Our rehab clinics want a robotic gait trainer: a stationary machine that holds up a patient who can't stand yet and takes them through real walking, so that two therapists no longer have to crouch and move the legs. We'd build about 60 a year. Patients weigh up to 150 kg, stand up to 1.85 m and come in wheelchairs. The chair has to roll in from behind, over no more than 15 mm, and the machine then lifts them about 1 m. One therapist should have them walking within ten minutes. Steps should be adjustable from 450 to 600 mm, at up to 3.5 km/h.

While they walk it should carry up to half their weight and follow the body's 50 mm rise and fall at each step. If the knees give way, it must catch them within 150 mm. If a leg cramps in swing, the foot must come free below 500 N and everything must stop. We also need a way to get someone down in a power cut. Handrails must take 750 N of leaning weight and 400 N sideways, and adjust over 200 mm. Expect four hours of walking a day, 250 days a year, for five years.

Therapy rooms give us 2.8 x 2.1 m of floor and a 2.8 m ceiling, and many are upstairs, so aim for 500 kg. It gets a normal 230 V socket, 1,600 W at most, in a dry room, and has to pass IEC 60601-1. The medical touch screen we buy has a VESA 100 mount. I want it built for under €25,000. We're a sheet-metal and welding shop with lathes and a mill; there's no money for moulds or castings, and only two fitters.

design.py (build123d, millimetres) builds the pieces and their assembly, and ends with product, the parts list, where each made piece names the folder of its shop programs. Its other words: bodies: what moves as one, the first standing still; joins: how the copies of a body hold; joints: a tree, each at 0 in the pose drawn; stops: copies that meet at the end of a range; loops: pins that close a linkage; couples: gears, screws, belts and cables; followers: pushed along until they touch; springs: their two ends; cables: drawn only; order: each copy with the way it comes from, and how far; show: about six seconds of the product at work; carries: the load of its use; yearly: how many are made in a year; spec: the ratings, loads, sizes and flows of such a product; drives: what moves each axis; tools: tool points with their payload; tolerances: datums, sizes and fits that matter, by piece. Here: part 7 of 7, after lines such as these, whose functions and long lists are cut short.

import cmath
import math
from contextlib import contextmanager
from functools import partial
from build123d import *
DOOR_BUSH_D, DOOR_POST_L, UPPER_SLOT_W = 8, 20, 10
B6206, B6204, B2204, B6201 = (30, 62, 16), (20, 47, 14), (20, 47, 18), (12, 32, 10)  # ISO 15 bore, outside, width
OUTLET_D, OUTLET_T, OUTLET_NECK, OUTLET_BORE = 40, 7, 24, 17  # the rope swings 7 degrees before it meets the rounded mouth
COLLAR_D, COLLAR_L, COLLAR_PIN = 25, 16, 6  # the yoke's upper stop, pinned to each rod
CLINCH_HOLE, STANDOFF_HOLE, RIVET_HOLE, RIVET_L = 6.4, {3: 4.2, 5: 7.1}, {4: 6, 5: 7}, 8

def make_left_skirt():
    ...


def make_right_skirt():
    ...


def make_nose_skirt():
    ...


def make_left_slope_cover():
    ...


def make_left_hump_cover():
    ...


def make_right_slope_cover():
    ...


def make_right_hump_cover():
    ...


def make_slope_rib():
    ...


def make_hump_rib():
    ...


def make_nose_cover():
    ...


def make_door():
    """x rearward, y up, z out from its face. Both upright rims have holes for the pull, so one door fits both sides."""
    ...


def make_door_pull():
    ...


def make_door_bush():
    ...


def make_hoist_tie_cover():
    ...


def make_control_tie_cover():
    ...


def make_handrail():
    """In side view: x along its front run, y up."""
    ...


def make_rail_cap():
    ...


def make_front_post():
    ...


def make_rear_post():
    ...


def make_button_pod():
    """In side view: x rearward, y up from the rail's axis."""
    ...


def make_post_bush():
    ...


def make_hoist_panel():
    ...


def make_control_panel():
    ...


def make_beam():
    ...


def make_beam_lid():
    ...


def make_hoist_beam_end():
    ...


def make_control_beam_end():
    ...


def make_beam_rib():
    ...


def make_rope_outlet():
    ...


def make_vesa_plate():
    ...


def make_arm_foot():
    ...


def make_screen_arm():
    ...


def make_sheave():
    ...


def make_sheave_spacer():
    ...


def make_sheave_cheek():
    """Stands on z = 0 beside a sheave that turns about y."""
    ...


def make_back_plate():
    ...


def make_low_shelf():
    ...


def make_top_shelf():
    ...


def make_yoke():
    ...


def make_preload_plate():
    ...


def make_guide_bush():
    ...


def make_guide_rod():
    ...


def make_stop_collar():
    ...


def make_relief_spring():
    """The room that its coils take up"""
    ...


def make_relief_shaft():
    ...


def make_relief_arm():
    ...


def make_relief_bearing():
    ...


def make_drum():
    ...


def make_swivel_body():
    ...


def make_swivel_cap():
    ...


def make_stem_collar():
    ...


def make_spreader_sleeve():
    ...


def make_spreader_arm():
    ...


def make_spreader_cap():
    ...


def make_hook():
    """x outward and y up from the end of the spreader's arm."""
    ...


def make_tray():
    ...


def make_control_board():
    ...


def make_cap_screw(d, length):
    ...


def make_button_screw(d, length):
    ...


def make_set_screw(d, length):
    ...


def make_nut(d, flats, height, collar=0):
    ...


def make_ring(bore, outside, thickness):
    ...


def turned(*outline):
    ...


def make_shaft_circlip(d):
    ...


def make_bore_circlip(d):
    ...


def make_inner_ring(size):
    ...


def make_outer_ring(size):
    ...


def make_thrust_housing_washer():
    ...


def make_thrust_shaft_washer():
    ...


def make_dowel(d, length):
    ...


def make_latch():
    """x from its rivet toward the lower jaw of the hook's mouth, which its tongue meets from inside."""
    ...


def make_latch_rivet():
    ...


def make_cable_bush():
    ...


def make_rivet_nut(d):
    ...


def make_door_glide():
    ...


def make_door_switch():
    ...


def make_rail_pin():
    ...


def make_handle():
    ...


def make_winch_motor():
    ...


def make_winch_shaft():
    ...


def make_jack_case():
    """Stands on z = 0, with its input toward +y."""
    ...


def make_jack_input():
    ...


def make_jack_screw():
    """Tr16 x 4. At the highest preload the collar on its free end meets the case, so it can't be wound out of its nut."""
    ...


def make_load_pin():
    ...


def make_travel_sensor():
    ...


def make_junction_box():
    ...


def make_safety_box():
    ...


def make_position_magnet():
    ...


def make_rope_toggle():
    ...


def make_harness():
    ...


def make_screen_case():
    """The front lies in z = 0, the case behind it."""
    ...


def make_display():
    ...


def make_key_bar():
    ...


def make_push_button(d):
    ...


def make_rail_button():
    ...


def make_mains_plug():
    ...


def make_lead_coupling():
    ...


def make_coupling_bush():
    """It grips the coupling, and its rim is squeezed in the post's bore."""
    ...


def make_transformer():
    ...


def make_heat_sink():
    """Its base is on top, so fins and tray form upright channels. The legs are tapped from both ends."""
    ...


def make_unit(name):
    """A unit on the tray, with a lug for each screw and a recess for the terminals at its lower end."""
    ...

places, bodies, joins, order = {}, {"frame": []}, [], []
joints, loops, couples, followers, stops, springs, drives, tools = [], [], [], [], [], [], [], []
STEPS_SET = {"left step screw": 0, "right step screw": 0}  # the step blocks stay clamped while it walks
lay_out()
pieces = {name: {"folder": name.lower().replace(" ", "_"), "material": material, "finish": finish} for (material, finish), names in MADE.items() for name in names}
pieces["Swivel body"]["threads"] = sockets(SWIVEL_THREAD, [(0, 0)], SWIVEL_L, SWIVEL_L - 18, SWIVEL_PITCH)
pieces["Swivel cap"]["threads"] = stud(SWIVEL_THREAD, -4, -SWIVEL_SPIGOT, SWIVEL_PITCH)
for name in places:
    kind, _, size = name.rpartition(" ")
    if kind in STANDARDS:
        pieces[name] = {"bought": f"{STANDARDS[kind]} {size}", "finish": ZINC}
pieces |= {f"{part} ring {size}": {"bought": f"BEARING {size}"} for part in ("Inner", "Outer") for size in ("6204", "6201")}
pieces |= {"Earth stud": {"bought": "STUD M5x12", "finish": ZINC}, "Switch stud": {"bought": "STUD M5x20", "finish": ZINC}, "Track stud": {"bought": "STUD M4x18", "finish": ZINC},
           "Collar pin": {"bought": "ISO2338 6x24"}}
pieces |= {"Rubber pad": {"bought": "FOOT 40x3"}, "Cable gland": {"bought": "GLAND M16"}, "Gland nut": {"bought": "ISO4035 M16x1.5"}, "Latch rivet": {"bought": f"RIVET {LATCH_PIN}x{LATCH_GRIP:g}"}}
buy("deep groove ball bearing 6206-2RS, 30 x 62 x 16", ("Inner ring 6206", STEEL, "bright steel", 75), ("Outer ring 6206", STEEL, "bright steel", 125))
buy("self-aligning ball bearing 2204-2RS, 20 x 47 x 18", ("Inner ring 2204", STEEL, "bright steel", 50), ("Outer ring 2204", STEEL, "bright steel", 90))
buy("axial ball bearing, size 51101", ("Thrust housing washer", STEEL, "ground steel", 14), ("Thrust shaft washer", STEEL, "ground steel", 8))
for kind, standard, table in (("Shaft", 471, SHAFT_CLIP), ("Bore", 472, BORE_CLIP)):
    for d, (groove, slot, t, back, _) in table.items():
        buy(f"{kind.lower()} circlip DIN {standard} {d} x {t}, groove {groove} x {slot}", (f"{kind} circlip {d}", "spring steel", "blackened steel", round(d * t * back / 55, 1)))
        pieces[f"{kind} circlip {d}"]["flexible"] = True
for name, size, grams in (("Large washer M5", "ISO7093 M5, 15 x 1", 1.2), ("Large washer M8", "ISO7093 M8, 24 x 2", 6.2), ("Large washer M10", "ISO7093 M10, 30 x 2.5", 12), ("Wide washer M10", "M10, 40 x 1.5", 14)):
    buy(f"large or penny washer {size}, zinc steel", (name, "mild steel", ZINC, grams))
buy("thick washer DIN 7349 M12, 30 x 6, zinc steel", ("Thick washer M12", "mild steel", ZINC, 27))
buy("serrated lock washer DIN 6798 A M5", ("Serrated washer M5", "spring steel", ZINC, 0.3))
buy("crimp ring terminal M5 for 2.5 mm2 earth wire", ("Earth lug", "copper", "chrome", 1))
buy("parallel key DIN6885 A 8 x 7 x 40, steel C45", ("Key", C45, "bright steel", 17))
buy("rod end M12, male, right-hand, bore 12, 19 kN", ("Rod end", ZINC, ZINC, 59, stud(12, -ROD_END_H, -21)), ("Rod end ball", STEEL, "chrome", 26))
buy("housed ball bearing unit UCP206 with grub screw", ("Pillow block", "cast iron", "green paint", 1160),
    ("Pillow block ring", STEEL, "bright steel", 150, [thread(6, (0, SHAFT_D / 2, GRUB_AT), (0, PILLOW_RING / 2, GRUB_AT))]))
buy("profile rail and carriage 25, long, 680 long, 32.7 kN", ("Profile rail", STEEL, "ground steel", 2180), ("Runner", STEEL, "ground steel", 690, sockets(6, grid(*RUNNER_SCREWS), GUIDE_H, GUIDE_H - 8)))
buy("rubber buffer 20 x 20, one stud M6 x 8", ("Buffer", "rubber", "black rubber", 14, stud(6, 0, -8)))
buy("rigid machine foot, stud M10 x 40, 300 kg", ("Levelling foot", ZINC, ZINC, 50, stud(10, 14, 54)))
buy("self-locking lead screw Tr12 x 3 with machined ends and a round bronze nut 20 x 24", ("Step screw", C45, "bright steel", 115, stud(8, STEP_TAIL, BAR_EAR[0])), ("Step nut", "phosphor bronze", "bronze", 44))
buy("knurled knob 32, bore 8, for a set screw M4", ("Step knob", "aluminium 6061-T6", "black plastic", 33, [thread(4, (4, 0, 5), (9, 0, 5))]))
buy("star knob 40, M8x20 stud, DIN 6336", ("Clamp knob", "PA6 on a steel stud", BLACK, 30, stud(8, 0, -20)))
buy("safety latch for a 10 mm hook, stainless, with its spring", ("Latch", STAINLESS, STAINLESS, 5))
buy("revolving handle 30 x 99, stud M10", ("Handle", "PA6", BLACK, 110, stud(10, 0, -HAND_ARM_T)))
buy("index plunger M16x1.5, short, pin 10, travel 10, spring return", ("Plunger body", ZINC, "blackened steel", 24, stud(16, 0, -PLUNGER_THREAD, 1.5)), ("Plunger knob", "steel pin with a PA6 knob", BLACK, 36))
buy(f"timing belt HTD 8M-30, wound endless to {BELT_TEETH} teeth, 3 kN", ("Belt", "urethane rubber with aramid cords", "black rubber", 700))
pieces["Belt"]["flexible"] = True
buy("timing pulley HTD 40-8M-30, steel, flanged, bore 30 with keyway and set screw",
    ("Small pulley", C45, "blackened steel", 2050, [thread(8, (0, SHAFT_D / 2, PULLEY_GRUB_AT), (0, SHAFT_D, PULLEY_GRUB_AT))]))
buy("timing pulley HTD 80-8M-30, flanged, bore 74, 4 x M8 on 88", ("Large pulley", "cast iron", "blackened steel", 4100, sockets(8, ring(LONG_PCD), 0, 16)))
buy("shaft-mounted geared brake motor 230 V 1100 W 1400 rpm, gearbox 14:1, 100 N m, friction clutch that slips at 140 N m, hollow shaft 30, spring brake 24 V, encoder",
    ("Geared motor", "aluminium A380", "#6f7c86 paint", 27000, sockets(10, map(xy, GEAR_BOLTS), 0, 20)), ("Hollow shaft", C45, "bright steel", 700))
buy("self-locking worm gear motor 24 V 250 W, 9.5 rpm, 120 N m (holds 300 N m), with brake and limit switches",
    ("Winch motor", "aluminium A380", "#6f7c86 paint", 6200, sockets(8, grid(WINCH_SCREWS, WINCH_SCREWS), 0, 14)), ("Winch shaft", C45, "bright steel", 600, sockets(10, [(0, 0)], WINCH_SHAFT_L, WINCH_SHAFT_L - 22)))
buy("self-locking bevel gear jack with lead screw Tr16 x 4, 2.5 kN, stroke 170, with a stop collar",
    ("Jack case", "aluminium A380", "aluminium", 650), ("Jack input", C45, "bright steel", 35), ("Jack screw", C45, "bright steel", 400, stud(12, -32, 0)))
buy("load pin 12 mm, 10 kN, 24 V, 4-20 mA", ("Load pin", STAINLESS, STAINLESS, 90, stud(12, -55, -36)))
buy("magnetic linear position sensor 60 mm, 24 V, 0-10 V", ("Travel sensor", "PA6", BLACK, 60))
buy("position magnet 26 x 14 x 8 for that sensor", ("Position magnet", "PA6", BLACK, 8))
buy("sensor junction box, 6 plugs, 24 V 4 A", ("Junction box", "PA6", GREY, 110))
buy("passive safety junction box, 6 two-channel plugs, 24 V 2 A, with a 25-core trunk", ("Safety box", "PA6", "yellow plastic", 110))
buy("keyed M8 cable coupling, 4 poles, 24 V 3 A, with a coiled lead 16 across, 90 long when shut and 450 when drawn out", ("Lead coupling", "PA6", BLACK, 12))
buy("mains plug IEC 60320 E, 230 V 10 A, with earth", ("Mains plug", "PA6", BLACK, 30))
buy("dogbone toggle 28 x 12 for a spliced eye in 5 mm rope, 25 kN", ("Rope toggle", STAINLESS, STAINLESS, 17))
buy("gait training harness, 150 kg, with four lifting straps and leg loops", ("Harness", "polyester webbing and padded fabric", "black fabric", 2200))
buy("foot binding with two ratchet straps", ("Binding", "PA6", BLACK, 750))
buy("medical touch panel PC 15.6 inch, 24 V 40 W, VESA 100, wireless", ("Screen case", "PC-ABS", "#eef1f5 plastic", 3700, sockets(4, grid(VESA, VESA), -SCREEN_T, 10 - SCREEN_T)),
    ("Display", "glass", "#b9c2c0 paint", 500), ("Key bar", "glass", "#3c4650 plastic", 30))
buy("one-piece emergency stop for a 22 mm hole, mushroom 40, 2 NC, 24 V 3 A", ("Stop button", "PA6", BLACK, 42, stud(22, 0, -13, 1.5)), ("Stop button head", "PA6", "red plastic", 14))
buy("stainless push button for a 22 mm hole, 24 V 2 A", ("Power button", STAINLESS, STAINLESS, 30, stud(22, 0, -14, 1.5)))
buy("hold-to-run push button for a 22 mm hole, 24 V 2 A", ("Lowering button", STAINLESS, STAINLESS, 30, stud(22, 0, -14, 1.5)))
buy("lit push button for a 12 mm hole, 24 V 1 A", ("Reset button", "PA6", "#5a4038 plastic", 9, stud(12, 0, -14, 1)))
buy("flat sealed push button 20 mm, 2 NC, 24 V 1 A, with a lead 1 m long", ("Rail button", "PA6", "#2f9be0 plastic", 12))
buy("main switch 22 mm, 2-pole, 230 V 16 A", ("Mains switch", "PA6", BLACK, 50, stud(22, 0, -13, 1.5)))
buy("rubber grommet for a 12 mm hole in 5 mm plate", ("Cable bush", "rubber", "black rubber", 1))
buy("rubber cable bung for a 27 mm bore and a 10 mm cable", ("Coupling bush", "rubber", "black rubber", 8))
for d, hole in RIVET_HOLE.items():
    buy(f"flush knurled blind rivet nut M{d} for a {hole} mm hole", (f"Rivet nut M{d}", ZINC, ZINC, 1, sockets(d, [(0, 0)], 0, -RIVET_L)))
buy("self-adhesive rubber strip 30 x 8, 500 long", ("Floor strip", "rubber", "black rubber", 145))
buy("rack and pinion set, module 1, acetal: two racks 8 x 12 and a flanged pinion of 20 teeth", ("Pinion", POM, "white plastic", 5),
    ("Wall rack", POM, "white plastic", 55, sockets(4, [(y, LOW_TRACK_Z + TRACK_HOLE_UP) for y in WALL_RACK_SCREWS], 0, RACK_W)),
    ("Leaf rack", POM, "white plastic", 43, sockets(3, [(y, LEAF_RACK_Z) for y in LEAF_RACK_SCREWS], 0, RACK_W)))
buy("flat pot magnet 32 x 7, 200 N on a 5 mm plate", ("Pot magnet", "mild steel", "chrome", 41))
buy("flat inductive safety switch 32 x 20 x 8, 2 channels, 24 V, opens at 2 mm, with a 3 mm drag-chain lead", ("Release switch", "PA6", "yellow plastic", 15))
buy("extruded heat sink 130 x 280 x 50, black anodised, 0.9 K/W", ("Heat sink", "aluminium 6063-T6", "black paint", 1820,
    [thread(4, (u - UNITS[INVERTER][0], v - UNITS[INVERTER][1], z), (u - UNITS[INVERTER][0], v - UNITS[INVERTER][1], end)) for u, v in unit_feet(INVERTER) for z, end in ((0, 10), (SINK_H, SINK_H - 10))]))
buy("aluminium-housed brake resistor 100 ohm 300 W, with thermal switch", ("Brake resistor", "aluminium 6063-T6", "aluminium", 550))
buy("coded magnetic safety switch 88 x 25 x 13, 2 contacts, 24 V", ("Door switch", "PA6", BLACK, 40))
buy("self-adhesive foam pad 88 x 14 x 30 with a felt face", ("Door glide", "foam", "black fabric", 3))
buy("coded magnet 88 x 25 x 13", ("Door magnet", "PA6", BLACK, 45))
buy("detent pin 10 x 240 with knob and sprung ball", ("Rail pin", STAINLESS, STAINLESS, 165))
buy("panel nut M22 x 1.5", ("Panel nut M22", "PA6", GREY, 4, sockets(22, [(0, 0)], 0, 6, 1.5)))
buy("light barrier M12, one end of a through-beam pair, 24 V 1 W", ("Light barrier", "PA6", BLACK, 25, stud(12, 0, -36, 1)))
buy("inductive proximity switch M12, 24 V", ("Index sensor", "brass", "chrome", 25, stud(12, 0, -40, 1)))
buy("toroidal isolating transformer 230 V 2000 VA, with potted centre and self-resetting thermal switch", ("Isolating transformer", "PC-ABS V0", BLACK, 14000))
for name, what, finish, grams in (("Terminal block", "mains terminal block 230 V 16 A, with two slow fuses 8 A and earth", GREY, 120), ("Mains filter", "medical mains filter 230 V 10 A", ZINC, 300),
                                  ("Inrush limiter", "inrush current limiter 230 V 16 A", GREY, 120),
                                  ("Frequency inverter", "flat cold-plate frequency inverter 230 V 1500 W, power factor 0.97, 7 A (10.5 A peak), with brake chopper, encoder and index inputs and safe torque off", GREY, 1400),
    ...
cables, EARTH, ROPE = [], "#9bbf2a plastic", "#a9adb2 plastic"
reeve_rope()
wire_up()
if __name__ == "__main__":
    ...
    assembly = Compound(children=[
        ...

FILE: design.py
        *[place * piece for piece in [make_button_screw(6, 12)] for place in places["Button screw M6x12"]],  # Button screw M6x12
        *[place * piece for piece in [make_post_bush()] for place in places["Post bush"]],  # Post bush
        *[place * piece for piece in [make_control_tie_cover()] for place in places["Control tie cover"]],  # Control tie cover
        *[place * piece for piece in [make_button_screw(5, 10)] for place in places["Button screw M5x10"]],  # Button screw M5x10
        *[place * piece for piece in [make_left_skirt()] for place in places["Left skirt"]],  # Left skirt
        *[place * piece for piece in [make_door()] for place in places["Door"]],  # Door
        *[place * piece for piece in [make_ring(5, STANDOFF_HOLE[5], DOOR_POST_L)] for place in places["Standoff M5x20"]],  # Standoff M5x20
        *[place * piece for piece in [make_door_bush()] for place in places["Door bush"]],  # Door bush
        *[place * piece for piece in [make_ring(5, STANDOFF_HOLE[5], 25)] for place in places["Standoff M5x25"]],  # Standoff M5x25
        *[place * piece for piece in [make_door_glide()] for place in places["Door glide"]],  # Door glide
        *[place * piece for piece in [make_door_pull()] for place in places["Door pull"]],  # Door pull
        *[place * piece for piece in [make_button_screw(4, 10)] for place in places["Button screw M4x10"]],  # Button screw M4x10
        *[place * piece for piece in [make_ring(5.3, 15, 1)] for place in places["Large washer M5"]],  # Large washer M5
        *[place * piece for piece in [make_door_switch()] for place in places["Door magnet"]],  # Door magnet
        *[place * piece for piece in [make_button_screw(5, 20)] for place in places["Button screw M5x20"]],  # Button screw M5x20
        *[place * piece for piece in [turned((0, 0), (5, 0), (5, 20, 0.55), (0, 20))] for place in places["Switch stud"]],  # Switch stud
        *[place * piece for piece in [make_door_switch()] for place in places["Door switch"]],  # Door switch
        *[place * piece for piece in [make_hoist_tie_cover()] for place in places["Hoist tie cover"]],  # Hoist tie cover
        *[place * piece for piece in [make_right_skirt()] for place in places["Right skirt"]],  # Right skirt
        *[place * piece for piece in [make_nose_skirt()] for place in places["Nose skirt"]],  # Nose skirt
        *[place * piece for piece in [make_nose_cover()] for place in places["Nose cover"]],  # Nose cover
        *[place * piece for piece in [make_left_hump_cover()] for place in places["Left hump cover"]],  # Left hump cover
        *[place * piece for piece in [make_left_slope_cover()] for place in places["Left slope cover"]],  # Left slope cover
        *[place * piece for piece in [make_right_hump_cover()] for place in places["Right hump cover"]],  # Right hump cover
        *[place * piece for piece in [make_right_slope_cover()] for place in places["Right slope cover"]],  # Right slope cover
        *[place * piece for piece in [make_slope_rib()] for place in places["Slope rib"]],  # Slope rib
        *[place * piece for piece in [make_hump_rib()] for place in places["Hump rib"]],  # Hump rib
        *[place * piece for piece in [make_beam()] for place in places["Beam"]],  # Beam
        *[place * piece for piece in [make_beam_rib()] for place in places["Beam rib"]],  # Beam rib
        *[place * piece for piece in [make_hoist_beam_end()] for place in places["Hoist beam end"]],  # Hoist beam end
        *[place * piece for piece in [make_control_beam_end()] for place in places["Control beam end"]],  # Control beam end
        *[place * piece for piece in [make_sheave()] for place in places["Sheave"]],  # Sheave
        *[place * piece for piece in [make_outer_ring(B6201)] for place in places["Outer ring 6201"]],  # Outer ring 6201
        *[place * piece for piece in [make_inner_ring(B6201)] for place in places["Inner ring 6201"]],  # Inner ring 6201
        *[place * piece for piece in [make_bore_circlip(32)] for place in places["Bore circlip 32"]],  # Bore circlip 32
        *[place * piece for piece in [make_sheave_spacer()] for place in places["Sheave spacer"]],  # Sheave spacer
        *[place * piece for piece in [make_sheave_cheek()] for place in places["Sheave cheek"]],  # Sheave cheek
        *[place * piece for piece in [make_cap_screw(5, 45)] for place in places["Screw M5x45"]],  # Screw M5x45
        *[place * piece for piece in [make_nut(5, 8, 6.2, 1.5)] for place in places["Lock nut M5"]],  # Lock nut M5
        *[place * piece for piece in [make_nut(6, 10, 7, 1.8)] for place in places["Lock nut M6"]],  # Lock nut M6
        *[place * piece for piece in [make_rope_outlet()] for place in places["Rope outlet"]],  # Rope outlet
        *[place * piece for piece in [make_shaft_circlip(OUTLET_NECK)] for place in places["Shaft circlip 24"]],  # Shaft circlip 24
        *[place * piece for piece in [make_cap_screw(10, 16)] for place in places["Screw M10x16"]],  # Screw M10x16
        *[place * piece for piece in [make_cap_screw(6, 20)] for place in places["Screw M6x20"]],  # Screw M6x20
        *[place * piece for piece in [make_arm_foot()] for place in places["Arm foot"]],  # Arm foot
        *[place * piece for piece in [make_screen_arm()] for place in places["Screen arm"]],  # Screen arm
        *[place * piece for piece in [make_vesa_plate()] for place in places["VESA plate"]],  # VESA plate
        *[place * piece for piece in [make_screen_case()] for place in places["Screen case"]],  # Screen case
        *[place * piece for piece in [make_display()] for place in places["Display"]],  # Display
        *[place * piece for piece in [make_key_bar()] for place in places["Key bar"]],  # Key bar
        *[place * piece for piece in [make_cap_screw(4, 12)] for place in places["Screw M4x12"]],  # Screw M4x12
        *[place * piece for piece in [make_cap_screw(6, 10)] for place in places["Screw M6x10"]],  # Screw M6x10
        *[place * piece for piece in [make_back_plate()] for place in places["Back plate"]],  # Back plate
        *[place * piece for piece in [make_low_shelf()] for place in places["Low shelf"]],  # Low shelf
        *[place * piece for piece in [make_top_shelf()] for place in places["Top shelf"]],  # Top shelf
        *[place * piece for piece in [make_yoke()] for place in places["Yoke"]],  # Yoke
        *[place * piece for piece in [make_position_magnet()] for place in places["Position magnet"]],  # Position magnet
        *[place * piece for piece in [make_cap_screw(4, 16)] for place in places["Screw M4x16"]],  # Screw M4x16
        *[place * piece for piece in [make_guide_bush()] for place in places["Guide bush"]],  # Guide bush
        *[place * piece for piece in [make_cap_screw(6, 30)] for place in places["Screw M6x30"]],  # Screw M6x30
        *[place * piece for piece in [make_guide_rod()] for place in places["Guide rod"]],  # Guide rod
        *[place * piece for piece in [make_stop_collar()] for place in places["Stop collar"]],  # Stop collar
        *[place * piece for piece in [make_dowel(COLLAR_PIN, 24)] for place in places["Collar pin"]],  # Collar pin
        *[place * piece for piece in [make_relief_spring()] for place in places["Relief spring"]],  # Relief spring
        *[place * piece for piece in [make_preload_plate()] for place in places["Preload plate"]],  # Preload plate
        *[place * piece for piece in [make_cap_screw(10, 30)] for place in places["Screw M10x30"]],  # Screw M10x30
        *[place * piece for piece in [make_jack_case()] for place in places["Jack case"]],  # Jack case
        *[place * piece for piece in [make_jack_input()] for place in places["Jack input"]],  # Jack input
        *[place * piece for piece in [make_jack_screw()] for place in places["Jack screw"]],  # Jack screw
        *[place * piece for piece in [make_relief_bearing()] for place in places["Relief bearing"]],  # Relief bearing
        *[place * piece for piece in [make_load_pin()] for place in places["Load pin"]],  # Load pin
        *[place * piece for piece in [make_cap_screw(6, 25)] for place in places["Screw M6x25"]],  # Screw M6x25
        *[place * piece for piece in [make_winch_motor()] for place in places["Winch motor"]],  # Winch motor
        *[place * piece for piece in [make_winch_shaft()] for place in places["Winch shaft"]],  # Winch shaft
        *[place * piece for piece in [make_drum()] for place in places["Drum"]],  # Drum
        *[place * piece for piece in [make_ring(10.5, 40, 1.5)] for place in places["Wide washer M10"]],  # Wide washer M10
        *[place * piece for piece in [make_rope_toggle()] for place in places["Rope toggle"]],  # Rope toggle
        *[place * piece for piece in [make_travel_sensor()] for place in places["Travel sensor"]],  # Travel sensor
        *[place * piece for piece in [make_junction_box()] for place in places["Junction box"]],  # Junction box
        *[place * piece for piece in [make_safety_box()] for place in places["Safety box"]],  # Safety box
        *[place * piece for piece in [make_cap_screw(8, 16)] for place in places["Screw M8x16"]],  # Screw M8x16
        *[place * piece for piece in [make_relief_shaft()] for place in places["Relief shaft"]],  # Relief shaft
        *[place * piece for piece in [make_relief_arm()] for place in places["Relief arm"]],  # Relief arm
        *[place * piece for piece in [make_handle()] for place in places["Handle"]],  # Handle
        *[place * piece for piece in [make_set_screw(5, 5)] for place in places["Set screw M5x5"]],  # Set screw M5x5
        *[place * piece for piece in [make_tray()] for place in places["Tray"]],  # Tray
        *[place * piece for piece in [make_ring(3, STANDOFF_HOLE[3], 10)] for place in places["Standoff M3x10"]],  # Standoff M3x10
        *[place * piece for piece in [make_rivet_nut(4)] for place in places["Rivet nut M4"]],  # Rivet nut M4
        *[place * piece for piece in [make_control_board()] for place in places["Control board"]],  # Control board
        *[place * piece for piece in [make_heat_sink()] for place in places["Heat sink"]],  # Heat sink
        *[place * piece for piece in [make_unit("Terminal block")] for place in places["Terminal block"]],  # Terminal block
        *[place * piece for piece in [make_button_screw(4, 8)] for place in places["Button screw M4x8"]],  # Button screw M4x8
        *[place * piece for piece in [make_unit("Mains filter")] for place in places["Mains filter"]],  # Mains filter
        *[place * piece for piece in [make_unit("Inrush limiter")] for place in places["Inrush limiter"]],  # Inrush limiter
        *[place * piece for piece in [make_unit("Lowering unit")] for place in places["Lowering unit"]],  # Lowering unit
        *[place * piece for piece in [make_unit("Frequency inverter")] for place in places["Frequency inverter"]],  # Frequency inverter
        *[place * piece for piece in [make_unit("Power supply")] for place in places["Power supply"]],  # Power supply
        *[place * piece for piece in [make_unit("Safety relay")] for place in places["Safety relay"]],  # Safety relay
        *[place * piece for piece in [make_unit("Hoist driver")] for place in places["Hoist driver"]],  # Hoist driver
        *[place * piece for piece in [make_cap_screw(8, 10)] for place in places["Screw M8x10"]],  # Screw M8x10
        *[place * piece for piece in [make_transformer()] for place in places["Isolating transformer"]],  # Isolating transformer
        *[place * piece for piece in [make_push_button(12)] for place in places["Reset button"]],  # Reset button
        *[place * piece for piece in [make_beam_lid()] for place in places["Beam lid"]],  # Beam lid
        *[place * piece for piece in [make_hoist_panel()] for place in places["Hoist panel"]],  # Hoist panel
        *[place * piece for piece in [make_control_panel()] for place in places["Control panel"]],  # Control panel
        *[place * piece for piece in [make_cable_bush()] for place in places["Cable bush"]],  # Cable bush
        *[place * piece for piece in [make_handrail()] for place in places["Handrail"]],  # Handrail
        *[place * piece for piece in [make_front_post()] for place in places["Front post"]],  # Front post
        *[place * piece for piece in [make_rear_post()] for place in places["Rear post"]],  # Rear post
        *[place * piece for piece in [make_rail_cap()] for place in places["Rail cap"]],  # Rail cap
        *[place * piece for piece in [make_button_pod()] for place in places["Button pod"]],  # Button pod
        *[place * piece for piece in [make_button_screw(4, 40)] for place in places["Button screw M4x40"]],  # Button screw M4x40
        *[place * piece for piece in [make_rail_button()] for place in places["Rail button"]],  # Rail button
        *[place * piece for piece in [make_lead_coupling()] for place in places["Lead coupling"]],  # Lead coupling
        *[place * piece for piece in [make_coupling_bush()] for place in places["Coupling bush"]],  # Coupling bush
        *[place * piece for piece in [make_rail_pin()] for place in places["Rail pin"]],  # Rail pin
        *[place * piece for piece in [make_spreader_sleeve()] for place in places["Spreader sleeve"]],  # Spreader sleeve
        *[place * piece for piece in [make_spreader_arm()] for place in places["Spreader arm"]],  # Spreader arm
        *[place * piece for piece in [make_spreader_cap()] for place in places["Spreader cap"]],  # Spreader cap
        *[place * piece for piece in [make_hook()] for place in places["Hook"]],  # Hook
        *[place * piece for piece in [make_latch()] for place in places["Latch"]],  # Latch
        *[place * piece for piece in [make_latch_rivet()] for place in places["Latch rivet"]],  # Latch rivet
        *[place * piece for piece in [make_stem_collar()] for place in places["Stem collar"]],  # Stem collar
        *[place * piece for piece in [make_swivel_body()] for place in places["Swivel body"]],  # Swivel body
        *[place * piece for piece in [make_thrust_housing_washer()] for place in places["Thrust housing washer"]],  # Thrust housing washer
        *[place * piece for piece in [make_thrust_shaft_washer()] for place in places["Thrust shaft washer"]],  # Thrust shaft washer
        *[place * piece for piece in [make_cap_screw(12, 70)] for place in places["Screw M12x70"]],  # Screw M12x70
        *[place * piece for piece in [make_swivel_cap()] for place in places["Swivel cap"]],  # Swivel cap
        *[place * piece for piece in [make_harness()] for place in places["Harness"]],  # Harness
        *[place * piece for piece in [make_mains_plug()] for place in places["Mains plug"]],  # Mains plug
    ])

product = {
    "name": "Robotic gait trainer",
    "yearly": 60,
    "pieces": pieces,
    "bodies": bodies,
    "joins": joins,
    "joints": joints,
    "stops": stops,
    "loops": loops,
    "couples": couples,
    "followers": followers,
    "springs": springs,
    "drives": drives,
    "tools": tools,
    # Each footplate is screwed to its axle on the bench, both dowel holes are drilled and reamed through the two, and they are marked and kept as a pair.
    "tolerances": {"together": [["Pedal axle", "Left footplate"], ["Pedal axle", "Right footplate"]]},
    # Supply rails: 230 V 8 A from the mains plug through fuses, main switch, filter, inrush limiter and isolating transformer; 24 V 18.7 A from the power supply; 5 V 0.5 A made on the control board;
    # 24 V from the lowering unit's battery. At 100 N m and full speed the drive takes 1450 W and the 24 V loads 100 W: 1600 VA and 7 A of the transformer's 2000 VA. The hoist runs only while the gait drive stands.
    # Gait motor (4.6 A, 7 A when the clutch slips): frequency inverter, by the 10 mm motor cable. Its encoder and the left index sensor: the inverter's inputs. Its brake (24 V 1 A): the board's brake output, by a 5 mm cable.
    # The board clamps the brake's coil at 39 V, so it bites in some 30 ms. Brake resistor and its thermal switch: the inverter's chopper, by a 6 mm cable.
    # Winch motor (13 A, limited to 15 A), its brake and limit switches: hoist driver, through the lowering unit's relay and the 11 mm winch cable. The driver takes its 24 V through the safety relay.
    # While the lowering button is held, that relay puts the winch's brake and motor on the battery, downward only: with no mains, or after a stop.
    # Screen, power button, load pin, travel sensor and right index sensor: junction box, then the 9 mm signal cable to the board. It stops the drive if the two index pulses drift from the encoder or from each other.
    # Earth wires run from the terminal block to tray, control column, its panel and the base frame.
    # Each stop button, rail button, release switch, door switch and light barrier has a two-channel input of the safety relay: those on the left by their own leads, those on the right through the safety box and its 8 mm trunk.
    # The relay drops the inverter's torque, the hoist driver's supply and both brakes; the small button resets it.
    "cables": cables,
    "order": order,
    "show": [{"move": {"winch": -170}, "seconds": 0.8}, {"move": {"winch": 0, "relief": 25}, "seconds": 0.8}, {"move": {"gait": 1440, **STEPS_SET}, "seconds": 4.4, "steady": True}],
    "carries": [{"on": ["Spreader sleeve-1"], "newtons": 1500}, {"on": ["Binding-2"], "newtons": 1500}, {"on": ["Handrail-1"], "newtons": 750}],
    "spec": {"grams": 500000, "volts": 230, "watts": 1600, "ip": 20, "mates": [["VESA plate-1", "VESA 100"]]},
}
